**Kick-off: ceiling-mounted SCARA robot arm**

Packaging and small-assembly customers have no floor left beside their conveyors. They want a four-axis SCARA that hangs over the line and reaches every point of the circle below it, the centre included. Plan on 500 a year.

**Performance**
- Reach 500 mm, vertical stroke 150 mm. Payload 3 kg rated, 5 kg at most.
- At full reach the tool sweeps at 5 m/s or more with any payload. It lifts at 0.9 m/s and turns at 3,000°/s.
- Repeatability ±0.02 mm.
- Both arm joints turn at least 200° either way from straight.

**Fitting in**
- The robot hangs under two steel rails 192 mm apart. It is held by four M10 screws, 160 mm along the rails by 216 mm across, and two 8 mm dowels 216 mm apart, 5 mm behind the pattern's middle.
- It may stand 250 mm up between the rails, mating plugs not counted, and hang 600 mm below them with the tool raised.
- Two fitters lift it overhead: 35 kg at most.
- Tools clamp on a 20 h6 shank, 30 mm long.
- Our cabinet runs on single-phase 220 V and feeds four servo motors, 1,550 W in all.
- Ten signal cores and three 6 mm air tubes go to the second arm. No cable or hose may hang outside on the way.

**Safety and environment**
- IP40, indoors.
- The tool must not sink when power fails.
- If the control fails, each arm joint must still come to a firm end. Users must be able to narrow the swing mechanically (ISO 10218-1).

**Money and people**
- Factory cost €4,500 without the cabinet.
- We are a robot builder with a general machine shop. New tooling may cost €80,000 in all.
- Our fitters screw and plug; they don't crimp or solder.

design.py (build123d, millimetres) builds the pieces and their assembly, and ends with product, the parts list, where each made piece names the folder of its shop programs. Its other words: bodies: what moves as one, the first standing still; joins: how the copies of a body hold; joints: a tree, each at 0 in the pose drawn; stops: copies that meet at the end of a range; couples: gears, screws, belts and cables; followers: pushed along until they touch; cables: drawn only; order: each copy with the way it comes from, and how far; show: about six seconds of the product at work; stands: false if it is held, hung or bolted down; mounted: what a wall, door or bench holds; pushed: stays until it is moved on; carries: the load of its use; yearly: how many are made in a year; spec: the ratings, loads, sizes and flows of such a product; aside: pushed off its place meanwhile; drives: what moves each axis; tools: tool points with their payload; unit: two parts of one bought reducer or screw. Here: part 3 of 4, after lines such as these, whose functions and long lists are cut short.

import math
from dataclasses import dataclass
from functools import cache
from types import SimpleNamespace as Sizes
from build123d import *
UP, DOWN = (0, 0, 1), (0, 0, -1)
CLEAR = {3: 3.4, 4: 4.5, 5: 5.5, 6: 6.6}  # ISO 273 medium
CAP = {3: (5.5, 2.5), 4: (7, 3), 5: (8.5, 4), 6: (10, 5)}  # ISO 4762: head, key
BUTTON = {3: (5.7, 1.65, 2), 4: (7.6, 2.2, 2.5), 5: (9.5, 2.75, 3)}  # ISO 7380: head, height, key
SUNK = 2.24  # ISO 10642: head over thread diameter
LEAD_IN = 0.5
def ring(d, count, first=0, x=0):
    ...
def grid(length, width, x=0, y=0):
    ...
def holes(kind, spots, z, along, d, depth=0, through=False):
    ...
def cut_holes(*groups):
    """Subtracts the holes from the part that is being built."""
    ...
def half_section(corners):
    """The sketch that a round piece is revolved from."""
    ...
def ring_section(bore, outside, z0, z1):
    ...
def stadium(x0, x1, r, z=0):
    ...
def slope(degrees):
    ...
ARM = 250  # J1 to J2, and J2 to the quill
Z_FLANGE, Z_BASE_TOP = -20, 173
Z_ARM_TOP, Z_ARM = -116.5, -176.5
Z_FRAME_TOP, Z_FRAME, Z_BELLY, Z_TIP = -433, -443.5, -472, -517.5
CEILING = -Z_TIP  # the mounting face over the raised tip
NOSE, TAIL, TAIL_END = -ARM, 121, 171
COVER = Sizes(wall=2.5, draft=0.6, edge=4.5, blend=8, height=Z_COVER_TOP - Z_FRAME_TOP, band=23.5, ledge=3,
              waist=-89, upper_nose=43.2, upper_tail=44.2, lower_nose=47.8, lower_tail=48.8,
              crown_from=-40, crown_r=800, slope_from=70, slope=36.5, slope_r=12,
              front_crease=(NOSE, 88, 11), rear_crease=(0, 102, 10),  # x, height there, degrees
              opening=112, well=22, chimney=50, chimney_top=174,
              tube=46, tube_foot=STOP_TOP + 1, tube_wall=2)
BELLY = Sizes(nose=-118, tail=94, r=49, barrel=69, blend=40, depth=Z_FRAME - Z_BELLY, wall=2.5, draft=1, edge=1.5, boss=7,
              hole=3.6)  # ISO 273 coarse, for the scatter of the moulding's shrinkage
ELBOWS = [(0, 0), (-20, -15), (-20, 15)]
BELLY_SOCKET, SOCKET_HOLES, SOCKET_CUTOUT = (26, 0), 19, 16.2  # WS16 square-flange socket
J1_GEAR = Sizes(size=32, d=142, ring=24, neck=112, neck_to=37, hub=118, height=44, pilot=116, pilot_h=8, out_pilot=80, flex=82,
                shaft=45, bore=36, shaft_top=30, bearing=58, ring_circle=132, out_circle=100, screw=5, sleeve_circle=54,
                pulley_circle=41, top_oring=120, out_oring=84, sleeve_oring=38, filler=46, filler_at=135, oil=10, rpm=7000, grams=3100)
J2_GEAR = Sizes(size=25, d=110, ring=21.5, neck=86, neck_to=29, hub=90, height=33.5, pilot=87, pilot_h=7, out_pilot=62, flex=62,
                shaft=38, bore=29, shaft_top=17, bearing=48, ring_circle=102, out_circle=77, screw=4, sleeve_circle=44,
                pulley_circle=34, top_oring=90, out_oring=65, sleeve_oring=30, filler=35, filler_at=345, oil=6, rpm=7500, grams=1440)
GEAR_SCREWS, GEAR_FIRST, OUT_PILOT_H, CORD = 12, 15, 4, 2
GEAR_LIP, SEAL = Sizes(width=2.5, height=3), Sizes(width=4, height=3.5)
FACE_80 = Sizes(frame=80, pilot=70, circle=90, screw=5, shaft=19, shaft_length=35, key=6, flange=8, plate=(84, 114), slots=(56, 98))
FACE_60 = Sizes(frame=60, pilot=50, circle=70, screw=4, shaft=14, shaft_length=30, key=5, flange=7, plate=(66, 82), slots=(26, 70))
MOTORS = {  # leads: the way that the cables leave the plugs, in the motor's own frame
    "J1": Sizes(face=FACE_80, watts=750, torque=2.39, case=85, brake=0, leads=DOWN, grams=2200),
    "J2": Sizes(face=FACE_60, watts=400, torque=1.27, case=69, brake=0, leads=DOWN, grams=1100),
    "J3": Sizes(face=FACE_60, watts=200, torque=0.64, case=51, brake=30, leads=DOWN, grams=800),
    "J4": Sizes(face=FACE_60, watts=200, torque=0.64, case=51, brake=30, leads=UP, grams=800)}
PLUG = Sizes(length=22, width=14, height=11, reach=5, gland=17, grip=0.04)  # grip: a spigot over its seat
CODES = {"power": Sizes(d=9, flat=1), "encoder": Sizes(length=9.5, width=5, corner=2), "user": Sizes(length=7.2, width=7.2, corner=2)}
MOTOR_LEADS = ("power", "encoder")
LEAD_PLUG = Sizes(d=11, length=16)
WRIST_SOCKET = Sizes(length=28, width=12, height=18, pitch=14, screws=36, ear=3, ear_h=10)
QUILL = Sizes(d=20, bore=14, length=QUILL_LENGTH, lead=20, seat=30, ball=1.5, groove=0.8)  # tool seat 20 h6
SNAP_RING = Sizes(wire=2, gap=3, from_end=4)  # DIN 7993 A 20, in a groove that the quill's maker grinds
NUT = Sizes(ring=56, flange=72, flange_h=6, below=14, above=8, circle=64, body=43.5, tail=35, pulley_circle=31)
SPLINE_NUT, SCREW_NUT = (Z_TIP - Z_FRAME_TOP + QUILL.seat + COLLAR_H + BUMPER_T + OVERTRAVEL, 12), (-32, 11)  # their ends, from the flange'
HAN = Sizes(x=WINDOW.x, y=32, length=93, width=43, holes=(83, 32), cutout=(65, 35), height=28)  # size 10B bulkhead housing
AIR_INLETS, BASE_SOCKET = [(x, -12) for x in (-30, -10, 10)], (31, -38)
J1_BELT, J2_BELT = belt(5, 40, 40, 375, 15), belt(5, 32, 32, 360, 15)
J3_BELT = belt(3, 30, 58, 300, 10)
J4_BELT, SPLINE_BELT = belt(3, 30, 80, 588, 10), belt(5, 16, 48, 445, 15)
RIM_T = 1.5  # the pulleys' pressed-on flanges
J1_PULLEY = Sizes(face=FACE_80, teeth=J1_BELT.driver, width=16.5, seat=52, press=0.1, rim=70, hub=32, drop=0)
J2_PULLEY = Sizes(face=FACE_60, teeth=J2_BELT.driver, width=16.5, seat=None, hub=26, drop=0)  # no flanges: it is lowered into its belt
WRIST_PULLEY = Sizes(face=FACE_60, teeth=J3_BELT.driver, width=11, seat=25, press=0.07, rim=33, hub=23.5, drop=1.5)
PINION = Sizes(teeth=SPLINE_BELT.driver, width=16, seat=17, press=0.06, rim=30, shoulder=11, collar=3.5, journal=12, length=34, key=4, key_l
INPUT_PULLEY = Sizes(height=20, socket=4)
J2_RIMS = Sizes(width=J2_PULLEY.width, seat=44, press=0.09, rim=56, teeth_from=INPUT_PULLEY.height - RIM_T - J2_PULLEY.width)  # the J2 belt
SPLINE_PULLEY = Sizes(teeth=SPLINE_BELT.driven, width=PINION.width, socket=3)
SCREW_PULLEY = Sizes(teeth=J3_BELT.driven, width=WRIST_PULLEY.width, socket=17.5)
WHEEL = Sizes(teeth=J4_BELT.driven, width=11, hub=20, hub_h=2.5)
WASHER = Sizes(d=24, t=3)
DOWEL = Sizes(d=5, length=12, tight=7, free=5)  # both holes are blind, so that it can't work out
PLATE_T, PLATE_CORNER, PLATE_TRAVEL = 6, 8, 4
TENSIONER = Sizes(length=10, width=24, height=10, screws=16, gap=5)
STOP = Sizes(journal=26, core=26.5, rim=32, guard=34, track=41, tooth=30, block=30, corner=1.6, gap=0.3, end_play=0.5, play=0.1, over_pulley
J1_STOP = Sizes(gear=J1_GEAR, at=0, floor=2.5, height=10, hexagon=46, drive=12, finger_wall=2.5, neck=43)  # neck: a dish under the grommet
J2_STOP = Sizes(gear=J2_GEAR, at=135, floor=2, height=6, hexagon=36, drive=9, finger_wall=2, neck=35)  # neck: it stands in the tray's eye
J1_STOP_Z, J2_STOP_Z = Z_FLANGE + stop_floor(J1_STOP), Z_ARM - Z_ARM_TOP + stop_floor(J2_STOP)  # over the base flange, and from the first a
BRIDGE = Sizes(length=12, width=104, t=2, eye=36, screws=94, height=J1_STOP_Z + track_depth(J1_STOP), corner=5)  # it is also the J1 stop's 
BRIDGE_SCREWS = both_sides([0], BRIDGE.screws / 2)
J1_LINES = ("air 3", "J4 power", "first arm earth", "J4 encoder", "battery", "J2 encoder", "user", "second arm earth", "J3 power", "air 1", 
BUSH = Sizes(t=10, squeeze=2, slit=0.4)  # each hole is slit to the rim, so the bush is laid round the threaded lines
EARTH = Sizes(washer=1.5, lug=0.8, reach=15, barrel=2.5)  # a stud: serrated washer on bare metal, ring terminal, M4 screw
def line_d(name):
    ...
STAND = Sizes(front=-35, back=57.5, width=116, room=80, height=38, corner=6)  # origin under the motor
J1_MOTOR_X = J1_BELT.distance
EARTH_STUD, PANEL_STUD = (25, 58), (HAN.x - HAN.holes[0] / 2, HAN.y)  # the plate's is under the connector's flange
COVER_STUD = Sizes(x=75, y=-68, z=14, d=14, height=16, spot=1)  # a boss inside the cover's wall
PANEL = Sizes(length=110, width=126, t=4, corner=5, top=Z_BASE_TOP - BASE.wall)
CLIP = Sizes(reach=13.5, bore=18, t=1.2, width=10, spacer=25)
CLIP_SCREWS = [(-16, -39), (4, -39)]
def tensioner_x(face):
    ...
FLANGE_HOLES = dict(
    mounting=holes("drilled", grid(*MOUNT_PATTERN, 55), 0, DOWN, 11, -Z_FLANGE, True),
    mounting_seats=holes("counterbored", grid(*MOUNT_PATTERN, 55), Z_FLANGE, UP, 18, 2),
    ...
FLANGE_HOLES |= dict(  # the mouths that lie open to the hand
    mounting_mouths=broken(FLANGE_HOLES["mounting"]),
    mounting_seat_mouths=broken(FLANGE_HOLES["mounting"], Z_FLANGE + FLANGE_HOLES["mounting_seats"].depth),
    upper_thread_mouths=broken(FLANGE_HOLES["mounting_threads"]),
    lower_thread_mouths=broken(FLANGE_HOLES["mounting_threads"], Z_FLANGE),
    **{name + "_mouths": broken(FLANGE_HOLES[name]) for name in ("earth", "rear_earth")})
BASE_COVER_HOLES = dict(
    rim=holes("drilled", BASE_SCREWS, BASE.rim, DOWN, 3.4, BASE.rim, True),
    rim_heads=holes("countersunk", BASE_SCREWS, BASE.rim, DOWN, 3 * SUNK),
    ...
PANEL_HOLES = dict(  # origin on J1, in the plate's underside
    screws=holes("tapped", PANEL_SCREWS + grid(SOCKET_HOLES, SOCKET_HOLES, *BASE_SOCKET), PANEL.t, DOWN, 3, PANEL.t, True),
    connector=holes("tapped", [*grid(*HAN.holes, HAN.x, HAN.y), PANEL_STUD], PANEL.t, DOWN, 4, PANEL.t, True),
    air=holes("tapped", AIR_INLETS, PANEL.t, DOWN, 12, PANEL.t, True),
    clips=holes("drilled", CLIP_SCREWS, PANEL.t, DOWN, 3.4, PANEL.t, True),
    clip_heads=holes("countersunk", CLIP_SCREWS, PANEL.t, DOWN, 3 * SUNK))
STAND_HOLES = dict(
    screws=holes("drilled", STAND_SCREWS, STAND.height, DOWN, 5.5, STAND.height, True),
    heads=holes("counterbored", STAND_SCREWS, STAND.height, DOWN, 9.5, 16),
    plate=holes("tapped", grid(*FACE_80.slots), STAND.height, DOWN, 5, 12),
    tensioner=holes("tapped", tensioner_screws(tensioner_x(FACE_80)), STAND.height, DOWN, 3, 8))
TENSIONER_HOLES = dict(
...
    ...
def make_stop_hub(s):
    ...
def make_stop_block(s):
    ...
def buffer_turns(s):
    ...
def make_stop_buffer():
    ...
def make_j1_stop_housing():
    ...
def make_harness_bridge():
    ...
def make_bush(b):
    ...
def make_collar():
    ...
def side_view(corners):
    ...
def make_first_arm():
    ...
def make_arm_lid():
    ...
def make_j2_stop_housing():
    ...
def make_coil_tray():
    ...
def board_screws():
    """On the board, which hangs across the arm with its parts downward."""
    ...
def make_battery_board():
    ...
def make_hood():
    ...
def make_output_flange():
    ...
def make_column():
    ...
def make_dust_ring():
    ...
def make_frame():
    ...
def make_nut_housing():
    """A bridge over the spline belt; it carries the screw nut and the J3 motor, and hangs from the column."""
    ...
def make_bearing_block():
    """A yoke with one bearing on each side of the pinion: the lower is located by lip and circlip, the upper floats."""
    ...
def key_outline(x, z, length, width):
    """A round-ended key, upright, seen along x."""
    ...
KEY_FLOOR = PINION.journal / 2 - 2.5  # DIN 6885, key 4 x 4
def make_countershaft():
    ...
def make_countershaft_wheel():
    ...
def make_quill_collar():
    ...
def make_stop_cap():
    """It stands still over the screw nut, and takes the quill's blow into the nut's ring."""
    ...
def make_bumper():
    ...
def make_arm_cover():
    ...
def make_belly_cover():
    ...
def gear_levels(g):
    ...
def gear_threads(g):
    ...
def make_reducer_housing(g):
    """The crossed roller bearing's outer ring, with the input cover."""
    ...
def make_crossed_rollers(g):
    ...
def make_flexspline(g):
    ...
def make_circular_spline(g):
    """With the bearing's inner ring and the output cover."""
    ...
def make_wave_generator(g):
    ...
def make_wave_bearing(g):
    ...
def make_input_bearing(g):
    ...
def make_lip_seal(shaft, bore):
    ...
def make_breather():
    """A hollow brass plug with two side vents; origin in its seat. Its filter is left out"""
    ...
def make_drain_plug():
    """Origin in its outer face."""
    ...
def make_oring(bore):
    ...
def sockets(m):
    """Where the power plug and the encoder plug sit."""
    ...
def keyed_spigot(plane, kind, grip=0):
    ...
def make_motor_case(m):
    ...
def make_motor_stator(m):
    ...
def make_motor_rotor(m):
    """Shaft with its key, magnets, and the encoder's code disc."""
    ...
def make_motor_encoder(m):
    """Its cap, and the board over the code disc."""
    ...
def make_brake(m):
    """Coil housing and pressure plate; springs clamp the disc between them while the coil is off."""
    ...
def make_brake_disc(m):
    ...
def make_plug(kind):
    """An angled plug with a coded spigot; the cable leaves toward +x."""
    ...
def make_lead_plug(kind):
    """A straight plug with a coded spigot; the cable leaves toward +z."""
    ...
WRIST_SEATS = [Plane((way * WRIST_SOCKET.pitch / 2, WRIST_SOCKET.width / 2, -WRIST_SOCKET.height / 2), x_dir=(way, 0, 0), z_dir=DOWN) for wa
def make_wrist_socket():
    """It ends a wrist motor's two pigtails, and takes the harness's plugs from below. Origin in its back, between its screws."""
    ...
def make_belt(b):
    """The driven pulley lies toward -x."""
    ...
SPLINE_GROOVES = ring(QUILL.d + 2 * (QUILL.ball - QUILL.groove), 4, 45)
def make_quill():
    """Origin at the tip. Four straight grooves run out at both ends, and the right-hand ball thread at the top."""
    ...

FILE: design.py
def make_snap_ring():
    with BuildPart() as snap_ring:
        Torus(QUILL.d / 2, SNAP_RING.wire / 2)
        Box(QUILL.d, SNAP_RING.gap, 2 * SNAP_RING.wire, align=(Align.MIN, Align.CENTER, Align.CENTER), mode=Mode.SUBTRACT)
    return snap_ring.part


NUT_ROWS = (-NUT.below + 5, NUT.above - 5)  # the two ball rows of a nut's own bearing


def race(r):
    return [corner for z in NUT_ROWS for corner in ((r, z - 2), (r - 2, z), (r, z + 2))]


def make_nut_ring():
    """The outer ring of a rotary nut; origin in the seat of its flange."""
    bore, r = NUT.body / 2 + 0.04, (NUT.ring - FIT) / 2
    with BuildPart() as outer:
        revolve(half_section([(bore, -NUT.below), *race(bore), (bore, NUT.above), (r, NUT.above, LEAD_IN), (r, NUT.flange_h), (NUT.flange / 2, NUT.flange_h, LEAD_IN),
                              (NUT.flange / 2, 0), (r, 0), (r, -NUT.below, 1)]), Axis.Z)
        cut_holes(holes("drilled", ring(NUT.circle, 6), 0, UP, CLEAR[4], NUT.flange_h, True))
    return outer.part


SPLINE_NUT_THREADS = holes("tapped", ring(NUT.pulley_circle, 4, 45), SPLINE_NUT[1], DOWN, 4, 8)
SCREW_NUT_THREADS = holes("tapped", ring(NUT.pulley_circle, 4, 45), SCREW_NUT[0], UP, 4, 9)


def make_spline_nut():
    (z0, z1), r, bore = SPLINE_NUT, (NUT.body - FIT) / 2, QUILL.d / 2 + 0.03
    with BuildPart() as nut:
        revolve(half_section([(bore, z0), (NUT.tail / 2, z0, LEAD_IN), (NUT.tail / 2, -NUT.below), (r, -NUT.below), *race(r), (r, z1, LEAD_IN), (bore, z1, LEAD_IN)]), Axis.Z)
        with BuildSketch(Plane.XY.offset(z0 + 3)):
            with Locations(*SPLINE_GROOVES):
                Circle(QUILL.ball - 0.03)
        extrude(amount=z1 - z0 - 6)
        cut_holes(SPLINE_NUT_THREADS)
    return nut.part


def make_screw_nut():
    (z0, z1), r, bore = SCREW_NUT, (NUT.body - FIT) / 2, QUILL.d / 2 + 0.05
    with BuildPart() as nut:
        revolve(half_section([(bore, z0), (r, z0, LEAD_IN), *race(r), (r, NUT.above), (NUT.tail / 2 + 2, NUT.above), (NUT.tail / 2 + 2, z1, LEAD_IN), (bore, z1, LEAD_IN)]), Axis.Z)
        cut_holes(SCREW_NUT_THREADS)
    return nut.part


# ---------------------------------------------------------------- bought pieces: connectors and fittings, origin in the panel's outer face

def make_main_connector():
    """Bulkhead housing with the pins for its two levers."""
    with BuildPart() as housing:
        extrude(plate_outline(HAN.length, HAN.width, 4), 4, UP)
        extrude(plate_outline(73, HAN.width, 4), HAN.height - 3, UP)
        extrude(plate_outline(70, 39, 3), HAN.height, UP)
        extrude(plate_outline(*HAN.cutout, 2), HAN.height, UP, mode=Mode.SUBTRACT)
        for side in (-1, 1):
            with BuildSketch(Plane.XZ.offset(side * 21)):
                with Locations((-LEVER_PIN[0], LEVER_PIN[1]), LEVER_PIN):
                    Circle(2.5)
            extrude(amount=side * 4.5)
        cut_holes(holes("drilled", grid(*HAN.holes), 0, UP, CLEAR[4], 4, True))
    return housing.part


LEVER_PIN = (26, 14)
LEVER_CHEEK = [(17, 12), (21, 6), (33, 7), (43, 13), (48, 19), (42, 21), (36, 32), (27, 41), (22, 42), (18, 40), (18, 35), (22, 34), (25, 35), (26, 29), (18, 22)]
LEVER_GRIP = [(46, 16), (58, 11), (59, 14), (47, 20)]


def make_lever():
    with BuildPart() as lever:
        for side in (-1, 1):
            with BuildSketch(Plane.XZ.offset(side * 22)) as cheek:
                Polygon(*LEVER_CHEEK, align=None)
                fillet(cheek.vertices(), 1.5)
                with Locations(LEVER_PIN):
                    Circle(2.5, mode=Mode.SUBTRACT)
            extrude(amount=side * 2.5)
        extrude(side_view(LEVER_GRIP), 24, both=True)
    return lever.part


INSERT_BELOW = 11


def make_insert():
    """42 crimp contacts."""
    with BuildPart() as insert:
        extrude(plate_outline(*HAN.cutout, 2), HAN.height - 6, UP)
        extrude(plate_outline(HAN.cutout[0] - 5, HAN.cutout[1] - 4, 2), INSERT_BELOW, DOWN)
        with BuildSketch(Plane.XY.offset(HAN.height - 6)):
            with GridLocations(7.5, 4.4, 7, 6):
                Rectangle(2.6, 2.6)
        extrude(amount=-8, mode=Mode.SUBTRACT)
    return insert.part


SOCKET_FLANGE, SOCKET_BACK = 2.5, 12
SOCKET_SEAT = Plane((0, 0, -SOCKET_BACK), x_dir=(1, 0, 0), z_dir=DOWN)  # for the harness's plug


def make_user_socket():
    with BuildPart() as socket:
        extrude(plate_outline(26, 26, 3), SOCKET_FLANGE, UP)
        revolve(half_section([(0, -SOCKET_BACK), (7.9, -SOCKET_BACK, LEAD_IN), (7.9, 0), (8.5, 0), (8.5, 15, LEAD_IN), (7, 15), (7, 9), (0, 9)]), Axis.Z)
        with Locations((6.5, 0, 12)):
            Box(2, 1.6, 6)  # its key
        with BuildSketch(Plane.XY.offset(9)):
            with Locations(*ring(9, 8, 22.5), *ring(3.2, 2)):
                Circle(0.6)
        extrude(amount=-4, mode=Mode.SUBTRACT)
        extrude(keyed_spigot(SOCKET_SEAT, "user"), -PLUG.reach, mode=Mode.SUBTRACT)
        cut_holes(holes("drilled", grid(SOCKET_HOLES, SOCKET_HOLES), 0, UP, 3.2, SOCKET_FLANGE, True))
    return socket.part


def hexagon(across, z=0):
    with BuildSketch(Plane.XY.offset(z)) as outline:
        RegularPolygon(across / 2, 6, major_radius=False, rotation=30)
    return outline.sketch


FITTING_BACK = 16


def make_air_inlet():
    """Push-in at both ends for 6 mm tube."""
    with BuildPart() as fitting:
        extrude(hexagon(17), 4.5, UP)
        revolve(half_section([(0, -FITTING_BACK), (5.2, -FITTING_BACK, LEAD_IN), (5.2, -6), (6, -6, LEAD_IN), (6, 0), (6.3, 0), (6.3, 14.5), (4.5, 14.5), (4.5, 16), (6, 16), (6, 17.5), (0, 17.5)]), Axis.Z)
        Hole(3)
    return fitting.part


def make_air_elbow():
    """Push-in at both ends for 6 mm tube; the outer end points to +x."""
    height = 16.5
    with BuildPart() as elbow:
        extrude(hexagon(15), 4, UP)
        revolve(half_section([(0, -FITTING_BACK), (4.4, -FITTING_BACK, LEAD_IN), (4.4, -9), (5, -9, LEAD_IN), (5, 0), (4.2, 0), (4.2, height), (0, height)]), Axis.Z)
        with BuildSketch(Plane.YZ.offset(-5)):
            with Locations((0, height)):
                Circle(5)
        extrude(amount=19.5)
        with BuildSketch(Plane.YZ.offset(-3.3)):
            with Locations((0, height)):
                Circle(3.1)
        extrude(amount=20, mode=Mode.SUBTRACT)
        revolve(ring_section(0, 6, -FITTING_BACK, height), Axis.Z, mode=Mode.SUBTRACT)
    return elbow.part


def make_grommet():
    with BuildPart() as grommet:
        r = BRIDGE.eye / 2
        revolve(half_section([(r - 2.5, -2.5, 1), (r + 3, -2.5, 1), (r + 3, 0), (r, 0), (r, BRIDGE.t), (r + 3, BRIDGE.t), (r + 3, BRIDGE.t + 2.5, 1), (r - 2.5, BRIDGE.t + 2.5, 1)]), Axis.Z)
    return grommet.part


def make_cable_clip(c):
    """Origin under the screw; the loop stands on z = 0, toward +y."""
    reach, r = c.reach, c.bore / 2 + c.t
    with BuildPart() as clip:
        with BuildSketch(Plane.YZ):
            with Locations((reach, r)):
                Circle(r)
            with Locations((-5, 0)):
                Rectangle(reach + 7, c.t, align=(Align.MIN, Align.MIN))
            with Locations((reach, r)):
                Circle(c.bore / 2 - 0.05, mode=Mode.SUBTRACT)
        extrude(amount=c.width / 2, both=True)
        Hole(CLEAR[3] / 2)
    return clip.part


def make_earth_lug():
    """The wire leaves toward -x."""
    with BuildPart() as lug:
        extrude(stadium(-10, 0, 4), EARTH.lug, UP)
        with BuildSketch(Plane.YZ.offset(-EARTH.reach)):
            with Locations((0, EARTH.barrel)):
                Circle(EARTH.barrel - 0.2)
        extrude(amount=8)
        Hole(2.15)
    return lug.part


def make_serrated_washer():
    with BuildPart() as washer:
        revolve(ring_section(4.3, 8, 0, EARTH.washer), Axis.Z)
    return washer.part


# ---------------------------------------------------------------- bought pieces: fasteners and bearings

def shank(d, length, top=0):
    return [(0, -length), (d / 2, -length, 0.12 * d), (d / 2, top)]


@cache
def make_cap_screw(d, length):
    head, key = CAP[d]
    with BuildPart() as screw:
        revolve(half_section([*shank(d, length), (head / 2, 0), (head / 2, d, 0.1 * d), (0, d)]), Axis.Z)
        extrude(hexagon(key, d), 0.55 * d, DOWN, mode=Mode.SUBTRACT)
    return screw.part


def make_hex_screw(d, length):
    with BuildPart() as screw:
        revolve(half_section([*shank(d, length), (0, 0)]), Axis.Z)
        extrude(hexagon(CAP[d][0]), 0.7 * d, UP)
    return screw.part


@cache
def make_button_screw(d, length):
    head, height, key = BUTTON[d]
    with BuildPart() as screw:
        with BuildSketch(Plane.XZ):
            with BuildLine():
                outline = Polyline((0.62 * key, height), (0, height), (0, -length), (0.38 * d, -length), (d / 2, 0.12 * d - length), (d / 2, 0), (head / 2, 0), (head / 2, 0.25))
                RadiusArc(outline @ 1, outline @ 0, -0.6 * head)
            make_face()
        revolve(axis=Axis.Z)
        extrude(hexagon(key, height), 0.6 * height, DOWN, mode=Mode.SUBTRACT)
    return screw.part


@cache
def make_sunk_screw(d, length):
    r = d * SUNK / 2
    with BuildPart() as screw:
        revolve(half_section([*shank(d, length, d / 2 - r), (r, 0), (0, 0)]), Axis.Z)
        extrude(hexagon(BUTTON[d][2]), 0.4 * d, DOWN, mode=Mode.SUBTRACT)
    return screw.part


def make_tapping_screw():
    with BuildPart() as screw:
        revolve(half_section([(0, -9.5), (1.45, -7.5), (1.45, 0), (2.8, 0), (2.8, 2.2, 0.9), (0, 2.2)]), Axis.Z)
        with BuildSketch(Plane.XY.offset(2.2)):
            Rectangle(2.8, 0.7)
            Rectangle(0.7, 2.8)
        extrude(amount=-1.3, mode=Mode.SUBTRACT)
    return screw.part


WASHERS = {4: (4.3, 9, 0.8), 5: (5.3, 10, 1)}  # ISO 7089


@cache
def make_washer(d):
    bore, outside, t = WASHERS[d]
    with BuildPart() as washer:
        revolve(ring_section(bore, outside, 0, t), Axis.Z)
    return washer.part


def make_thin_nut():
    with BuildPart() as nut:
        extrude(hexagon(16), 5, UP)
        Hole(5)
    return nut.part


def make_dowel():
    with BuildPart() as pin:
        revolve(half_section([(0, 0), (DOWEL.d / 2, 0, LEAD_IN), (DOWEL.d / 2, DOWEL.length, LEAD_IN), (0, DOWEL.length)]), Axis.Z)
    return pin.part


def make_key():
    with BuildPart() as key:
        extrude(key_outline(KEY_FLOOR, 0, PINION.key_length - FIT, PINION.key - FIT), PINION.key)
    return key.part


BOARD_POST = Sizes(d=3, across=5.5, height=BOARD.spacer, stud=5)
SPACER_THREADS = holes("tapped", [(0, 0)], CLIP.spacer, DOWN, 3, CLIP.spacer, True)


def post_thread(p):
    return holes("tapped", [(0, 0)], p.height, DOWN, p.d, min(10, p.height - 1.8))


def make_post(p):
    with BuildPart() as post:
        extrude(hexagon(p.across), p.height, UP)
        revolve(half_section([*shank(p.d, p.stud), (0, 0)]), Axis.Z)
        cut_holes(post_thread(p))
    return post.part


def make_spacer():
    with BuildPart() as spacer:
        extrude(hexagon(5.5), CLIP.spacer, UP)
        cut_holes(SPACER_THREADS)
    return spacer.part


def bearing_race(r):
    middle = BEARING.width / 2
    return [(r, middle - 2), (r - 1.2, middle), (r, middle + 2)]


def make_bearing_inner():
    with BuildPart() as inner:
        revolve(half_section([(BEARING.bore / 2, 0, 0.3), (BEARING.inner / 2, 0), *bearing_race(BEARING.inner / 2), (BEARING.inner / 2, BEARING.width), (BEARING.bore / 2, BEARING.width, 0.3)]), Axis.Z)
    return inner.part


def make_bearing_outer():
    """With its balls and shields."""
    bore, shield, top = BEARING.inner / 2 + 0.04, BLOCK.lip_bore / 2, BEARING.width
    with BuildPart() as outer:
        revolve(half_section([(bore, 0.5), *bearing_race(bore), (bore, top - 0.5), (shield, top - 0.5), (shield, top), (BEARING.d / 2, top, 0.3), (BEARING.d / 2, 0, 0.3), (shield, 0), (shield, 0.5)]), Axis.Z)
    return outer.part


def make_circlip():
    with BuildPart() as clip:
        with BuildSketch():
            add(washer_outline(BEARING.groove, BLOCK.lip_bore))
            with Locations((BEARING.d / 2, 0)):
                Rectangle(BEARING.d / 2, 8, mode=Mode.SUBTRACT)
        extrude(amount=BEARING.clip)
    return clip.part


# ---------------------------------------------------------------- places

FLIP = Rot(180, 0, 0)
ON_BASE = Pos(0, 0, CEILING)
ON_ARM1 = ON_BASE * Pos(0, 0, Z_ARM_TOP)
ON_ARM2 = ON_BASE * Pos(-ARM, 0, Z_FRAME_TOP)
AT_PANEL = ON_BASE * Pos(0, 0, PANEL.top - PANEL.t)
AT_HAN = ON_BASE * Pos(HAN.x, HAN.y, PANEL.top)
AT_BOARD = ON_ARM1 * Pos(BAY.x, 0, BAY.top - BOARD.spacer) * Rot(0, 0, -90) * FLIP
AT_STAND = ON_BASE * Pos(J1_MOTOR_X, 0, 0)
AT_J1, AT_J2 = ON_BASE * Pos(0, 0, Z_FLANGE), ON_BASE * Pos(-ARM, 0, Z_ARM)
AT_HOOD = ON_ARM1 * Pos(-ARM, 0, 0)
AT_LID = ON_ARM1 * Pos(0, 0, -ARM1.height)
AT_HEAD = ON_BASE * Pos(-ARM, 0, Z_HEAD)
AT_COLUMN = ON_ARM2 * Pos(0, 0, HOUSING.height)
AT_BELLY = ON_ARM2 * Pos(0, 0, -FRAME.t)
AT_BLOCK = ON_ARM2 * Pos(COUNTER_X, 0, 0)
AT_SPLINE_NUT, AT_SCREW_NUT = ON_ARM2 * Pos(NOSE, 0, 0), ON_ARM2 * Pos(NOSE, 0, HOUSING.height)
AT_SPLINE_PULLEY = AT_SPLINE_NUT * Pos(0, 0, SPLINE_NUT[1] - SPLINE_PULLEY.socket)
AT_SCREW_PULLEY = AT_SCREW_NUT * Pos(0, 0, SCREW_NUT[0] + SCREW_PULLEY.socket) * FLIP
AT_STOP_CAP = AT_SCREW_NUT * Pos(0, 0, NUT.flange_h)
AT_PINION = AT_BLOCK * Pos(0, 0, CIRCLIP_Z + PINION.shoulder)
AT_WHEEL = AT_BLOCK * Pos(0, 0, BEARINGS_Z[0] - WHEEL.hub_h - WHEEL.width)
AT_QUILL = ON_BASE * Pos(-2 * ARM, 0, Z_TIP)
AT_COLLARS = [AT_QUILL * Pos(0, 0, QUILL.seat) * Rot(0, 0, 216), AT_QUILL * Pos(0, 0, QUILL.length - QUILL_COLLAR.height)]
AT_PLATE = {"J1": AT_STAND * Pos(0, 0, STAND.height), "J2": ON_ARM1 * Pos(J2_MOTOR_X, 0, WELL.shelf),
            "J3": ON_ARM2 * Pos(J3_MOTOR_X, 0, HOUSING.height), "J4": ON_ARM2 * Pos(J4_MOTOR_X, 0, 0)}
AT_MOTOR = {j: AT_PLATE[j] * Pos(0, 0, PLATE_T) * Rot(0, 0, turn) for j, turn in zip(MOTORS, (90, 0, 0, 180))}
AT_PULLEY = {j: AT_MOTOR[j] * Pos(0, 0, -p.face.shaft_length - p.drop) for j, p in zip(MOTORS, (J1_PULLEY, J2_PULLEY, WRIST_PULLEY, WRIST_PULLEY))}
AT_PLUGS = {j: [AT_MOTOR[j] * plane.location for plane in sockets(m)] for j, m in MOTORS.items()}
AT_TENSIONERS = [*(AT_PLATE[j] * Pos(tensioner_x(m.face), 0, 0) for j, m in MOTORS.items()), AT_BLOCK * Pos(BLOCK.length / 2 + TENSIONER.gap + TENSIONER.length / 2, 0, 0)]
AT_WASHERS = [*(place * Pos(0, 0, -RIM_T) * FLIP for place in AT_PULLEY.values()), AT_WHEEL * FLIP]
AT_J1_STOP, AT_J2_STOP = ON_BASE * Pos(0, 0, J1_STOP_Z), ON_ARM1 * Pos(-ARM, 0, J2_STOP_Z)
AT_BRIDGE, AT_TRAY = ON_BASE * Pos(0, 0, BRIDGE.height), ON_ARM1 * Pos(-ARM, 0, TRAY_Z)
AT_COIL_CLIP = AT_TRAY * Pos(*TRAY_SCREWS[0], TRAY.t) * Rot(0, 0, TRAY.clip_at + 90)
AT_CLIPS = [AT_PANEL * Pos(x, y, -CLIP.spacer) * Rot(0, 180, 0) for x, y in CLIP_SCREWS]

AT_COLLAR_BUSH, AT_COLUMN_BUSH = ON_ARM1 * Pos(0, 0, -COLLAR.spigot_h), AT_COLUMN * Pos(0, 0, -COLUMN.spigot_h)
AT_SOCKETS = [ON_BASE * Pos(*BASE_SOCKET, PANEL.top), AT_BELLY * Pos(*BELLY_SOCKET, -BELLY.depth) * FLIP]
AT_USER_PLUGS = [place * SOCKET_SEAT.location for place in AT_SOCKETS]
AT_WRIST_SOCKETS = {j: ON_ARM2 * Rot(0, 0, turn) * Pos(0, HOUSING.pad / 2, DECK_MIDDLE) for j, turn in (("J3", 0), ("J4", 180))}
AT_WRIST_PLUGS = {j: [place * seat.location for seat in WRIST_SEATS] for j, place in AT_WRIST_SOCKETS.items()}
AT_STUDS = {"flange": ON_BASE * Pos(*EARTH_STUD), "cover": ON_BASE * Pos(COVER_STUD.x, COVER_STUD.y, COVER_STUD.z) * FLIP,
            "first arm": ON_ARM1 * Pos(*ARM1_STUD, WELL.shelf) * Rot(0, 0, 180), "second arm": AT_BELLY * Pos(*FRAME_STUD) * Rot(0, 180, 0),
            "plate": AT_PANEL * Pos(*PANEL_STUD) * Rot(0, 0, 90) * FLIP}
AT_LUGS = {name: place * Pos(0, 0, EARTH.washer) for name, place in AT_STUDS.items()}


def spots(place, points, z=0):
    return [place * Pos(x, y, z) for x, y in points]


def into(place, h, sink=0):
    """Where the screws of a group of holes bear, sink further in than the holes' mouths."""
    return [place * Plane(Vector(p) + Vector(h.along) * sink, z_dir=-Vector(h.along)).location for p in h.at]


def on_floors(place, h):
    return into(place, h, h.depth)


def rims(place, p):
    return [place * Pos(0, 0, -RIM_T), place * Pos(0, 0, p.width + RIM_T) * FLIP]


def belt_place(place, p, b):
    return Pos(place.position) * Pos(0, 0, (p.width - b.width) / 2)


def input_pulley_place(place, g):
    return place * Pos(0, 0, g.shaft_top - INPUT_PULLEY.socket)


def sleeve_place(place, g):
    return place * Pos(0, 0, -g.height - OUT_PILOT_H)


def oring_place(place, z, way):
    return place * Pos(0, 0, z + way * 0.28 * CORD)


def seal_places(place, g):
    """The input shaft's two seals, open toward the oil between them."""
    v = gear_levels(g)
    return [place * Pos(0, 0, v.upper_seal), place * Pos(0, 0, v.lower_seal + SEAL.height) * FLIP]


def output_seal_place(place, g):
    return place * Pos(0, 0, SEAL.height - g.ring) * FLIP


def breather_place(place, g):
    return into(place, gear_threads(g)["filler"])[0]


def drain_place(place, g):
    return into(place, gear_threads(g)["drain"], 0.3)[0]


def slide_spots(*names):
    """The slots of the small motor plates and of the bearing block."""
    return [p for name in names for p in (spots(AT_BLOCK, grid(*BLOCK.slots), BLOCK.flange) if name == "block" else spots(AT_PLATE[name], grid(*FACE_60.slots), PLATE_T))]


if __name__ == "__main__":
    m1, m2, m3, m4 = MOTORS.values()
    cap, button, sunk, dowel = make_cap_screw, make_button_screw, make_sunk_screw, make_dowel()
    plate_60, wrist_pulley, wrist_flange = make_motor_plate(FACE_60), make_motor_pulley(WRIST_PULLEY), make_pulley_flange(WRIST_PULLEY)
    j1_flange, j2_flange, pinion_flange = (make_pulley_flange(p) for p in (J1_PULLEY, J2_RIMS, PINION))
    j1_bearing, j2_bearing, inner_ring, outer_ring = make_input_bearing(J1_GEAR), make_input_bearing(J2_GEAR), make_bearing_inner(), make_bearing_outer()
    tension_block, shaft_washer, quill_collar, bumper = make_tension_block(), make_shaft_washer(), make_quill_collar(), make_bumper()
    power_plug, encoder_plug, breather, drain_plug = make_plug("power"), make_plug("encoder"), make_breather(), make_drain_plug()
    lead_plugs, reducers = {kind: make_lead_plug(kind) for kind in CODES}, ((AT_J1, J1_GEAR), (AT_J2, J2_GEAR))
    lever, user_socket, inlet, elbow, thin_nut = make_lever(), make_user_socket(), make_air_inlet(), make_air_elbow(), make_thin_nut()
    stop_buffer, spacer, cable_clip, nut_ring, tapping_screw = make_stop_buffer(), make_spacer(), make_cable_clip(CLIP), make_nut_ring(), make_tapping_screw()
    board_post, wrist_socket, earth_lug, serrated_washer = make_post(BOARD_POST), make_wrist_socket(), make_earth_lug(), make_serrated_washer()
    j1_seal, j2_seal = (make_lip_seal(g.shaft, g.bearing) for g in (J1_GEAR, J2_GEAR))
    j3_bolt = make_hex_screw(4, 14)  # a spanner reaches it under the raised cover
    j2_bolt = make_hex_screw(3, 20)  # its head stands free of the shelf, for a spanner from above or a socket driver from the J1 room
    pulls = [into(at, TENSIONER_HOLES["pull"])[0] for at in AT_TENSIONERS]
    assembly = Compound(children=[
        ON_BASE * make_base_flange(),  # Base flange-1
        ON_BASE * make_base_cover(),  # Base cover-1
        *[p * sunk(3, 8) for p in into(ON_BASE, BASE_COVER_HOLES["rim"])],  # Base cover screw
        AT_PANEL * make_connector_plate(),  # Connector plate-1
        *[p * sunk(3, 8) for p in into(ON_BASE, BASE_COVER_HOLES["panel"])],  # Connector plate screw
        AT_HAN * make_main_connector(),  # Main connector-1
        AT_HAN * make_insert(),  # Connector insert-1
        *[AT_HAN * Rot(0, 0, turn) * lever for turn in (0, 180)],  # Connector lever
        *[p * cap(4, 8) for p in spots(AT_HAN, grid(*HAN.holes), 4)],  # Connector screw
        *[p * inlet for p in spots(ON_BASE, AIR_INLETS, PANEL.top)],  # Air inlet
        *[p * user_socket for p in AT_SOCKETS],  # User socket
        *[p * button(3, 6) for p in spots(AT_SOCKETS[0], grid(SOCKET_HOLES, SOCKET_HOLES), SOCKET_FLANGE)],  # Socket screw
        *[p * lead_plugs["user"] for p in AT_USER_PLUGS],  # User plug
        *[p * spacer for p in spots(AT_PANEL, CLIP_SCREWS, -CLIP.spacer)],  # Clip spacer
        *[p * sunk(3, 10) for p in into(AT_PANEL, PANEL_HOLES["clips"])],  # Spacer screw
        *[p * cable_clip for p in AT_CLIPS],  # Cable clip
        *[p * Pos(0, 0, CLIP.t) * button(3, 8) for p in AT_CLIPS],  # Clip screw
        *[p * serrated_washer for p in AT_STUDS.values()],  # Earth washer
        *[p * earth_lug for p in AT_LUGS.values()],  # Earth lug
        *[p * Pos(0, 0, EARTH.lug) * cap(4, 8) for name, p in AT_LUGS.items() if name != "plate"],  # Earth screw
        AT_LUGS["plate"] * Pos(0, 0, EARTH.lug) * cap(4, 6),  # Plate earth screw-1

        AT_J1 * make_reducer_housing(J1_GEAR),  # J1 reducer housing-1
        AT_J1 * make_crossed_rollers(J1_GEAR),  # J1 crossed rollers-1
        AT_J1 * make_flexspline(J1_GEAR),  # J1 flexspline-1
        AT_J1 * make_circular_spline(J1_GEAR),  # J1 circular spline-1
        AT_J1 * make_wave_generator(J1_GEAR),  # J1 wave generator-1
        AT_J1 * make_wave_bearing(J1_GEAR),  # J1 wave bearing-1
        *[AT_J1 * Pos(0, 0, z) * j1_bearing for z in (gear_levels(J1_GEAR).upper_bearing, gear_levels(J1_GEAR).lower_bearing)],  # J1 input bearing
        *[p * j1_seal for p in seal_places(AT_J1, J1_GEAR)],  # J1 input seal
        output_seal_place(AT_J1, J1_GEAR) * make_lip_seal(J1_GEAR.neck, J1_GEAR.neck + 2 * SEAL.width),  # J1 output seal-1
        oring_place(AT_J1, 0, -1) * make_oring(J1_GEAR.top_oring),  # J1 housing O-ring-1
        oring_place(AT_J1, -J1_GEAR.height, 1) * make_oring(J1_GEAR.out_oring),  # J1 output O-ring-1
        oring_place(sleeve_place(AT_J1, J1_GEAR), 0, 1) * make_oring(J1_GEAR.sleeve_oring),  # J1 sleeve O-ring-1
        *[p * cap(5, 25) for p in on_floors(ON_BASE, FLANGE_HOLES["reducer_heads"])],  # J1 housing screw
        sleeve_place(AT_J1, J1_GEAR) * make_cable_sleeve(J1_STOP),  # J1 cable sleeve-1
        *[p * button(3, 8) for p in into(sleeve_place(AT_J1, J1_GEAR), sleeve_holes(J1_GEAR)["screws"])],  # J1 sleeve screw
        input_pulley_place(AT_J1, J1_GEAR) * make_input_pulley(J1_GEAR, J1_BELT.driven),  # J1 input pulley-1
        *[p * cap(3, 25) for p in into(input_pulley_place(AT_J1, J1_GEAR), input_pulley_holes(J1_GEAR))],  # J1 pulley screw
        AT_STAND * make_motor_stand(),  # J1 motor stand-1
        *[p * cap(5, 30) for p in on_floors(AT_STAND, STAND_HOLES["heads"])],  # Stand screw
        AT_PLATE["J1"] * make_motor_plate(FACE_80),  # J1 motor plate-1
        *[p * make_washer(5) for p in spots(AT_PLATE["J1"], grid(*FACE_80.slots), PLATE_T)],  # J1 slot washer
        *[p * cap(5, 16) for p in spots(AT_PLATE["J1"], grid(*FACE_80.slots), PLATE_T + WASHERS[5][2])],  # J1 slot screw
        AT_MOTOR["J1"] * make_motor_case(m1),  # J1 motor case-1
        AT_MOTOR["J1"] * make_motor_stator(m1),  # J1 stator-1
        AT_MOTOR["J1"] * make_motor_rotor(m1),  # J1 rotor-1
        AT_MOTOR["J1"] * make_motor_encoder(m1),  # J1 encoder-1
        *[p * cap(5, 14) for p in spots(AT_MOTOR["J1"], ring(FACE_80.circle, 4, 45), FACE_80.flange)],  # J1 motor screw
        AT_PULLEY["J1"] * make_motor_pulley(J1_PULLEY),  # J1 motor pulley-1
        *[p * j1_flange for p in rims(AT_PULLEY["J1"], J1_PULLEY)],  # J1 pulley flange
        belt_place(AT_PULLEY["J1"], J1_PULLEY, J1_BELT) * make_belt(J1_BELT),  # J1 belt-1

        ON_ARM1 * make_collar(),  # J1 collar-1
        *[p * cap(5, 20) for p in on_floors(ON_ARM1, COLLAR_HOLES["reducer_heads"])],  # J1 output screw
        *[p * dowel for p in spots(ON_ARM1, COLLAR_DOWEL, -DOWEL.free)],  # Collar dowel
        AT_COLLAR_BUSH * make_bush(COLLAR_BUSH),  # Collar bush-1
        ON_ARM1 * make_first_arm(),  # First arm-1
        *[p * cap(6, 25) for p in on_floors(ON_ARM1, ARM1_HOLES["collar_seats"])],  # Collar screw
        AT_LID * make_arm_lid(),  # First arm lid-1
        *[p * sunk(3, 8) for p in into(AT_LID, LID_HOLES["screws"])],  # Lid screw
        AT_HOOD * make_hood(),  # Motor hood-1
        *[p * sunk(3, 10) for p in into(AT_HOOD, HOOD_HOLES["screws"])],  # Hood screw
        AT_BOARD * make_battery_board(),  # Battery board-1
        *[p * FLIP * board_post for p in spots(ON_ARM1, BOARD_SCREWS, BAY.top)],  # Board spacer
        *[p * button(3, 5) for p in spots(AT_BOARD, board_screws(), BOARD.t)],  # Board screw

        AT_J2 * make_reducer_housing(J2_GEAR),  # J2 reducer housing-1
        AT_J2 * make_crossed_rollers(J2_GEAR),  # J2 crossed rollers-1
        AT_J2 * make_flexspline(J2_GEAR),  # J2 flexspline-1
        AT_J2 * make_circular_spline(J2_GEAR),  # J2 circular spline-1
        AT_J2 * make_wave_generator(J2_GEAR),  # J2 wave generator-1
        AT_J2 * make_wave_bearing(J2_GEAR),  # J2 wave bearing-1
        *[AT_J2 * Pos(0, 0, z) * j2_bearing for z in (gear_levels(J2_GEAR).upper_bearing, gear_levels(J2_GEAR).lower_bearing)],  # J2 input bearing
        *[p * j2_seal for p in seal_places(AT_J2, J2_GEAR)],  # J2 input seal
        output_seal_place(AT_J2, J2_GEAR) * make_lip_seal(J2_GEAR.neck, J2_GEAR.neck + 2 * SEAL.width),  # J2 output seal-1
        oring_place(AT_J2, 0, -1) * make_oring(J2_GEAR.top_oring),  # J2 housing O-ring-1
        oring_place(AT_J2, -J2_GEAR.height, 1) * make_oring(J2_GEAR.out_oring),  # J2 output O-ring-1
        oring_place(sleeve_place(AT_J2, J2_GEAR), 0, 1) * make_oring(J2_GEAR.sleeve_oring),  # J2 sleeve O-ring-1
        *[p * cap(4, 20) for p in on_floors(ON_ARM1, ARM1_HOLES["reducer_heads"])],  # J2 housing screw
        sleeve_place(AT_J2, J2_GEAR) * make_cable_sleeve(J2_STOP),  # J2 cable sleeve-1
        *[p * button(3, 8) for p in into(sleeve_place(AT_J2, J2_GEAR), sleeve_holes(J2_GEAR)["screws"])],  # J2 sleeve screw
        input_pulley_place(AT_J2, J2_GEAR) * make_input_pulley(J2_GEAR, J2_BELT.driven, J2_RIMS),  # J2 input pulley-1
        *[p * cap(3, 25) for p in into(input_pulley_place(AT_J2, J2_GEAR), input_pulley_holes(J2_GEAR))],  # J2 pulley screw
        AT_MOTOR["J2"] * make_motor_case(m2),  # J2 motor case-1
        AT_MOTOR["J2"] * make_motor_stator(m2),  # J2 stator-1
        AT_MOTOR["J2"] * make_motor_rotor(m2),  # J2 rotor-1
        AT_MOTOR["J2"] * make_motor_encoder(m2),  # J2 encoder-1
        AT_PULLEY["J2"] * make_motor_pulley(J2_PULLEY),  # J2 motor pulley-1
        *[p * j2_flange for p in rims(input_pulley_place(AT_J2, J2_GEAR) * Pos(0, 0, J2_RIMS.teeth_from), J2_RIMS)],  # J2 pulley flange
        belt_place(AT_PULLEY["J2"], J2_PULLEY, J2_BELT) * make_belt(J2_BELT),  # J2 belt-1
        AT_TRAY * make_coil_tray(),  # Coil tray-1
        AT_COIL_CLIP * make_cable_clip(COIL_CLIP),  # Coil clip-1
        *[p * button(3, 8) for p in (AT_COIL_CLIP * Pos(0, 0, COIL_CLIP.t), *spots(AT_TRAY, TRAY_SCREWS[1:], TRAY.t))],  # Tray screw

        AT_HEAD * make_output_flange(),  # J2 output flange-1
        *[p * cap(4, 20) for p in on_floors(AT_HEAD, HEAD_HOLES["reducer_heads"])],  # J2 output screw
        AT_COLUMN * make_column(),  # Column-1
        *[p * cap(4, 14) for p in on_floors(AT_HEAD, HEAD_HOLES["column_heads"])],  # Column top screw
        AT_COLUMN_BUSH * make_bush(COLUMN_BUSH),  # Harness bush-1
        *[p * dowel for p in spots(AT_COLUMN, FOOT_DOWEL, -DOWEL.free) + spots(AT_COLUMN, TOP_DOWEL, COLUMN.length - DOWEL.tight)],  # Column dowel
        ON_ARM2 * make_frame(),  # Second arm frame-1
        *[p * FLIP * cap(6, 25) for p in spots(ON_ARM2, DECK_SCREWS, DECK_UNDER)],  # Column foot screw
        *[p * FLIP * cap(6, 80) for p in spots(AT_BELLY, PILLAR_SCREWS)],  # Pillar screw
        ON_ARM2 * make_arm_cover(),  # Second arm cover-1
        *[p * sunk(3, 8) for h in COVER_HOLES[::2] for p in into(ON_ARM2, h)],  # Arm cover screw
        ON_ARM2 * Pos(0, 0, COVER.height - COVER.well) * make_dust_ring(),  # Dust ring-1
        AT_BELLY * make_belly_cover(),  # Belly cover-1
        *[p * sunk(3, 35) for p in into(AT_BELLY, BELLY_HOLES["screws"])],  # Belly screw
        *[p * Rot(0, 180, 0) * elbow for p in spots(AT_BELLY, ELBOWS, -BELLY.depth)],  # Air elbow
        *[p * thin_nut for p in spots(AT_BELLY, ELBOWS, BELLY.wall - BELLY.depth)],  # Elbow nut
        *[p * tapping_screw for p in spots(AT_SOCKETS[1], grid(SOCKET_HOLES, SOCKET_HOLES), SOCKET_FLANGE)],  # Belly socket screw

        ON_ARM2 * make_nut_housing(),  # Nut housing-1
        *[p * cap(5, 50) for p in on_floors(ON_ARM2, HOUSING_HOLES["heads"])],  # Nut housing screw
        *[p * dowel for p in spots(ON_ARM2, HOUSING_DOWELS, -DOWEL.tight)],  # Nut housing dowel
        *[p * wrist_socket for p in AT_WRIST_SOCKETS.values()],  # Wrist socket
        *[p * button(3, 8) for j in AT_WRIST_SOCKETS for p in into(ON_ARM2, HOUSING_HOLES[f"{j}_socket"], -WRIST_SOCKET.ear)],  # Wrist socket screw
        *[power * lead_plugs["power"] for power, _ in AT_WRIST_PLUGS.values()],  # Wrist plug
        *[encoder * lead_plugs["encoder"] for _, encoder in AT_WRIST_PLUGS.values()],  # Wrist encoder plug
        AT_SCREW_NUT * nut_ring,  # Screw nut ring-1
        AT_SCREW_NUT * make_screw_nut(),  # Screw nut-1
        AT_STOP_CAP * make_stop_cap(),  # Stop cap-1
        *[p * button(4, 20) for p in into(AT_STOP_CAP, STOP_CAP_HOLES)],  # Stop cap screw
        AT_SCREW_PULLEY * make_nut_pulley(SCREW_PULLEY),  # Screw nut pulley-1
        *[p * sunk(4, 10) for p in into(AT_SCREW_PULLEY, nut_pulley_holes(SCREW_PULLEY)["screws"])],  # Screw pulley screw
        AT_MOTOR["J3"] * make_motor_case(m3),  # J3 motor case-1
        AT_MOTOR["J3"] * make_motor_stator(m3),  # J3 stator-1
        AT_MOTOR["J3"] * make_motor_rotor(m3),  # J3 rotor-1
        AT_MOTOR["J3"] * make_brake(m3),  # J3 brake-1
        AT_MOTOR["J3"] * make_brake_disc(m3),  # J3 brake disc-1
        AT_MOTOR["J3"] * make_motor_encoder(m3),  # J3 encoder-1
        belt_place(AT_PULLEY["J3"], WRIST_PULLEY, J3_BELT) * make_belt(J3_BELT),  # J3 belt-1

        AT_SPLINE_NUT * nut_ring,  # Spline nut ring-1
        AT_SPLINE_NUT * make_spline_nut(),  # Spline nut-1
        *[p * button(4, 12) for p in spots(AT_SPLINE_NUT, ring(NUT.circle, 6), NUT.flange_h)],  # Nut ring screw
        AT_SPLINE_PULLEY * make_nut_pulley(SPLINE_PULLEY),  # Spline nut pulley-1
        *[p * sunk(4, 10) for p in into(AT_SPLINE_PULLEY, nut_pulley_holes(SPLINE_PULLEY)["screws"])],  # Spline pulley screw
        AT_BLOCK * make_bearing_block(),  # Bearing block-1
        *[AT_BLOCK * Pos(0, 0, z) * outer_ring for z in BEARINGS_Z],  # Bearing outer ring
        *[AT_BLOCK * Pos(0, 0, z) * inner_ring for z in BEARINGS_Z],  # Bearing inner ring

        AT_BLOCK * Pos(0, 0, CIRCLIP_Z) * make_circlip(),  # Circlip-1
        AT_PINION * make_countershaft(),  # Countershaft-1
        *[p * pinion_flange for p in rims(AT_PINION, PINION)],  # Pinion flange
        AT_PINION * Pos(0, 0, KEY_Z) * make_key(),  # Countershaft key-1
        AT_WHEEL * make_countershaft_wheel(),  # Countershaft pulley-1
        belt_place(AT_PINION, PINION, SPLINE_BELT) * make_belt(SPLINE_BELT),  # J4 second belt-1
        AT_MOTOR["J4"] * make_motor_case(m4),  # J4 motor case-1
        AT_MOTOR["J4"] * make_motor_stator(m4),  # J4 stator-1
        AT_MOTOR["J4"] * make_motor_rotor(m4),  # J4 rotor-1
        AT_MOTOR["J4"] * make_brake(m4),  # J4 brake-1
        AT_MOTOR["J4"] * make_brake_disc(m4),  # J4 brake disc-1
        AT_MOTOR["J4"] * make_motor_encoder(m4),  # J4 encoder-1
        belt_place(AT_PULLEY["J4"], WRIST_PULLEY, J4_BELT) * make_belt(J4_BELT),  # J4 first belt-1

        AT_QUILL * make_quill(),  # Quill-1
        *[p * quill_collar for p in AT_COLLARS],  # Quill collar
        *[p * cap(4, 14) for at in AT_COLLARS for p in on_floors(at, QUILL_COLLAR_HOLES["head"])],  # Quill collar screw
        *[p * bumper for p in (AT_COLLARS[0] * Pos(0, 0, QUILL_COLLAR.height), AT_STOP_CAP * Pos(0, 0, STOP_CAP.height))],  # Bumper
        AT_QUILL * Pos(0, 0, QUILL.length - SNAP_RING.from_end) * make_snap_ring(),  # Snap ring-1

        *[AT_PLATE[j] * plate_60 for j in ("J2", "J3", "J4")],  # Motor plate
        *[p * cap(4, 12) for j in ("J2", "J3", "J4") for p in spots(AT_MOTOR[j], ring(FACE_60.circle, 4, 45), FACE_60.flange)],  # Motor screw
        *[p * make_washer(4) for p in slide_spots("J2", "J3", "J4", "block")],  # Slot washer
        *[p * Pos(0, 0, WASHERS[4][2]) * cap(4, 14) for p in slide_spots("J2", "J4", "block")],  # Slot screw
        *[p * Pos(0, 0, WASHERS[4][2]) * j3_bolt for p in slide_spots("J3")],  # J3 slot screw
        *[AT_PULLEY[j] * wrist_pulley for j in ("J3", "J4")],  # Wrist motor pulley
        *[p * wrist_flange for j in ("J3", "J4") for p in rims(AT_PULLEY[j], WRIST_PULLEY)],  # Wrist pulley flange
        *[p * shaft_washer for p in AT_WASHERS],  # Shaft washer
        *[p * Pos(0, 0, WASHER.t) * button(5, 12) for p in AT_WASHERS],  # Shaft screw
        *[p * tension_block for p in AT_TENSIONERS],  # Tension block
        *[p * cap(3, 16) for at in AT_TENSIONERS for p in into(at, TENSIONER_HOLES["screws"])],  # Tension block screw
        *[p * cap(3, 20) for p in (pulls[0], *pulls[2:])],  # Tension screw
        pulls[1] * j2_bolt,  # J2 tension screw-1
        *[power * power_plug for power, _ in AT_PLUGS.values()],  # Power plug
        *[encoder * encoder_plug for _, encoder in AT_PLUGS.values()],  # Encoder plug
        *[breather_place(*unit) * breather for unit in reducers],  # Breather
        *[drain_place(*unit) * drain_plug for unit in reducers],  # Drain plug
        AT_BRIDGE * make_harness_bridge(),  # Harness bridge-1
        *[p * button(4, 8) for p in spots(AT_BRIDGE, BRIDGE_SCREWS, BRIDGE.t)],  # Bridge screw
        AT_BRIDGE * make_grommet(),  # Grommet-1

        AT_J1_STOP * make_j1_stop_housing(),  # J1 stop housing-1
        *[p * cap(STOP.screw, 30) for p in on_floors(AT_J1_STOP, J1_STOP_HOLES["heads"])],  # J1 stop screw, thread lock
        AT_J1_STOP * make_stop_hub(J1_STOP),  # J1 stop hub-1
        AT_J1_STOP * make_stop_block(J1_STOP),  # J1 stop block-1
        AT_J2_STOP * make_j2_stop_housing(),  # J2 stop housing-1
        *[p * cap(STOP.screw, 14) for p in on_floors(AT_J2_STOP, J2_STOP_HOLES["heads"])],  # J2 stop screw, thread lock
        AT_J2_STOP * make_stop_hub(J2_STOP),  # J2 stop hub-1
        AT_J2_STOP * make_stop_block(J2_STOP),  # J2 stop block-1
        *[at * turn * stop_buffer for at, s in ((AT_J1_STOP, J1_STOP), (AT_J2_STOP, J2_STOP)) for turn in buffer_turns(s)],  # Stop buffer
    ])


# ---------------------------------------------------------------- the harness

def where(place, x=0, y=0, z=0):
    return (place * Pos(x, y, z)).position


def cable(name, corners, d=None):
    """Straight runs between (body, point), joined by bends of at least 3.3 diameters' radius."""
    points, through, d = [Vector(p) for _, p in corners], [], d or line_d(name)
    for k, (body, _) in enumerate(corners):
        before = (points[k] - points[k - 1]).normalized() if k else None
        after = (points[k + 1] - points[k]).normalized() if k + 1 < len(points) else None
        if before is None or after is None or before.dot(after) > 0.9999:
            through.append([body, list(points[k]), list(after if before is None else before)])
            continue
        reach = 3.3 * d * slope(before.get_angle(after) / 2)
        through += [[body, list(points[k] - before * reach), list(before)], [body, list(points[k] + after * reach), list(after)]]
    return {"d": d, "finish": next(finish for kind, finish in JACKETS.items() if kind in name), "through": through}


def on(body, *points):
    return [(body, p) for p in points]


def beside(middle, offset):
    """The corners of a line that keeps its place in a bundle; offset is its place at the first corner of the bundle's middle."""
    ways = [(b - a).normalized() for a, b in zip(middle, middle[1:])]
    line = [middle[0] + offset]
    for corner, before, after in zip(middle[1:], ways, ways[1:] + ways[-1:]):
        line.append(line[-1] + before * ((corner - line[-1]).dot(before + after) / before.dot(before + after)))
    return line


def level_with(point, other):
    return Vector(point.X, point.Y, other.Z)


def contact(column, row):
    """The back of a contact group of the main connector."""
    return where(AT_HAN, 8 * column, 6.5 * row, -INSERT_BELOW)


def gland(j, k):
    return where(AT_PLUGS[j][k], PLUG.gland, 0, PLUG.height / 2)


def plug_end(place):
    return where(place, z=LEAD_PLUG.length)


def lug_end(name, further=0):
    return where(AT_LUGS[name], -EARTH.reach - further, 0, EARTH.barrel)


JACKETS = {"power": "#d9691e plastic", "encoder": "#2e7d4f plastic", "air": "#3b7fd0 plastic", "user": "#55575c plastic", "earth": "#a8b820 plastic", "battery": "red plastic"}
CLIP_LOOP = where(AT_CLIPS[0], 0, CLIP.reach, CLIP.bore / 2 + CLIP.t) - ON_BASE.position
# The slack of J1: from the bridge up through a loose coil of a turn and a half, to the clips under the connector plate.
COIL = [where(ON_BASE, *p) for p in ((0, 0, 20), (0, 0, 56), (-41, 65, 59), (-44, 5, 105), (-42, -57, 62), (33, -57, 88), (33, 57, 98), (-42, 57, 116),
                                     (-42, CLIP_LOOP.Y, CLIP_LOOP.Z), (35, CLIP_LOOP.Y, CLIP_LOOP.Z))]
J1_PACK = {name: (0, 0) if name == "second arm earth" else ring({3: 15, 5: 10.4 if name != "user" else 18.6, 6: 18.6}[line_d(name)], 12)[k - (k > 7)] for k, name in enumerate(J1_LINES)}
LANES = {"user": (1, 1), "J3 power": (0, 1), "J3 encoder": (-1, 1), "air 1": (-1, 0), "second arm earth": (0, 0),  # across and up, in the duct
         "air 2": (-1, -1), "J4 power": (0, -1), "J4 encoder": (1, -1), "air 3": (1, 0)}
# The slack of J2: all nine lines stay one bundle from the clip on the tray, up a coil of a turn and a half, over a crest and down the axis.
# The coil climbs and leans to the motor's side, where the hood is high. Its places count from J2, in the first arm's top face.
J2_COIL = Sizes(r=TRAY.circle / 2 - COIL_CLIP.reach, foot=TRAY_Z + TRAY.t + COIL_CLIP.t + COIL_CLIP.bore / 2, pitch=22, lean=7, step=30, steps=17, pack=7.6,
                dive=[(52, DUCT.y, DUCT.z + 1.5), (36, DUCT.y, DUCT.z + 1.5)], run_out=24, crest=[(55, 38, 55), (55, -46, 55), (12, -20, 32), (0, 0, 2)])
CONTACTS = dict(zip([name for name in J1_LINES if "air" not in name and name != "user"], [contact(column, row) for row in (-2, -1, 0) for column in (1, 2, 3)]))
USER_STARTS = {"user": plug_end(AT_USER_PLUGS[0]), **{f"air {k + 1}": where(ON_BASE, x, y, PANEL.top - FITTING_BACK) for k, (x, y) in enumerate(AIR_INLETS)}}
USER_ENDS = {"user": plug_end(AT_USER_PLUGS[1]), **{name: where(AT_BELLY, x, y, FITTING_BACK - BELLY.depth) for name, (x, y) in zip(("air 3", "air 1", "air 2"), ELBOWS)}}
BIGHTS = {"user": (66, 36, 16, 8), "air 3": (61, -33, 22, 8), "air 1": (-73, 28, 30, 18), "air 2": (-67, -27, 24, 11)}  # reach, half width, levels out and back
SERVICE_LOOP = Sizes(join=55, x=139, near=61, far=-55, top=144, low=58, lane=6)


def down_j1(name, level):
    """Through clips, coil, grommet and sleeve to the bush in the collar, and on to a level of the first arm. The user's lines hang by their own fittings."""
    *coil, turn, entry = beside(COIL, Vector(*J1_PACK[name]))
    if name in CONTACTS:
        start = [CONTACTS[name], level_with(CONTACTS[name], entry), entry, turn]
    else:
        join = (turn + coil[-1]) / 2
        start = [USER_STARTS[name], level_with(USER_STARTS[name], join) - Vector(0, 0, 26 * (name == "user")), join]
    spot = COLLAR_BUSH.spots[name]
    return [*on("base", *start, *reversed(coil)), *on("first arm", where(ON_ARM1, *J1_PACK[name], COLLAR_WEB), where(ON_ARM1, *spot, 13), where(ON_ARM1, *spot, level))]


def coil_middle():
    c = J2_COIL
    angles = [math.radians(TRAY.clip_at - c.step * (k + 0.5)) for k in range(c.steps)]
    corner = c.r / math.cos(math.radians(c.step / 2))
    climbed = [max(math.pi - a - math.sin(a), 0) / math.tau for a in angles]
    turns = [(corner * math.cos(a) + c.lean * share, corner * math.sin(a), c.foot + c.pitch * share) for a, share in zip(angles, climbed)]
    past_clip = where(AT_COIL_CLIP, c.run_out, COIL_CLIP.reach, COIL_CLIP.t + COIL_CLIP.bore / 2)
    return [*(where(AT_HOOD, *p) for p in c.dive), past_clip, *(where(AT_HOOD, *p) for p in turns + c.crest), AT_TRAY.position]


def down_j2(name, *rest):
    """Along the near duct and up to the clip; through coil, stop hub, sleeve and column to the bush in the column's foot."""
    lane, spot = Vector(0, *LANES[name]), COLUMN_BUSH.spots[name]
    duct = [where(ON_ARM1, x, DUCT.y, DUCT.z) + lane * DUCT.lane for x in (BAY.x + BAY.length, LID.front)]
    _, *coil = beside(coil_middle(), lane.normalized() * J2_COIL.pack if lane.length else lane)
    x, y, _ = coil[-1] - AT_TRAY.position
    return cable(name, [*down_j1(name, DUCT.z + 4 + DUCT.lane * lane.Z), *on("first arm", *duct, *coil),
                        *on("second arm", where(AT_COLUMN, x, y, COLUMN.step), where(AT_COLUMN, *spot, 3 * BUSH.t), *rest)])


def under_bush(name, z):
    return where(ON_ARM2, *COLUMN_BUSH.spots[name], z)


def wrist_lead(j, k):
    """Out between the pillars, and up into its plug beside the deck."""
    name, end = f"{j} {MOTOR_LEADS[k]}", plug_end(AT_WRIST_PLUGS[j][k])
    turn = under_bush(name, 5)
    return down_j2(name, turn, level_with(end, turn), end)


def pigtail(j, k):
    """The motor's own lead, from the top of its socket round the column."""
    start, end, name = where(AT_WRIST_PLUGS[j][k], z=-WRIST_SOCKET.height), gland(j, k), f"{j} {MOTOR_LEADS[k]}"
    bend = end + Vector(MOTORS[j].leads) * 20
    return cable(name, on("second arm", start, level_with(start, bend), bend, end))


def user_line(name):
    """Under the bush it makes a bight between the pillars, which pays out when the belly cover is let down."""
    end, (reach, half, out, back) = USER_ENDS[name], BIGHTS[name]
    bight = [where(ON_ARM2, reach, y, z) for y, z in ((half, out), (-half, back))]
    return down_j2(name, under_bush(name, out), *bight, level_with(end, bight[1]), end)


def over_bay(name, y, level):
    """From the collar's bush to the rear of the motor's well."""
    return [*down_j1(name, level), *on("first arm", where(ON_ARM1, BAY.x + BAY.length / 2, y, level))]


def j2_lead(k):
    name, end, level = f"J2 {MOTOR_LEADS[k]}", gland("J2", k), WELL.shelf - 1
    return cable(name, [*over_bay(name, end.Y, level), *on("first arm", where(ON_ARM1, BAY.x, end.Y, level), where(ON_ARM1, end.X, end.Y, 6), end)])


def service_loop(start, k):
    """From the connector it passes the J1 motor and hangs behind it, so that the cover lifts clear with all leads on."""
    s, inset = SERVICE_LOOP, k * SERVICE_LOOP.lane
    top, far, low = s.top - inset, s.far + inset, s.low + inset
    return [start, level_with(start, where(ON_BASE, z=top)), *(where(ON_BASE, *p) for p in ((s.join, s.near, top), (s.x, s.near, top), (s.x, far, top), (s.x, far, low)))]


def j1_lead(k):
    end, loop = gland("J1", k), service_loop(contact(2 + k, 1.6), 2 - k)
    turn = level_with(end, loop[-1])
    return cable(f"J1 {MOTOR_LEADS[k]}", on("base", *loop, Vector(loop[-1].X, turn.Y, turn.Z), turn, end), 6 - k)
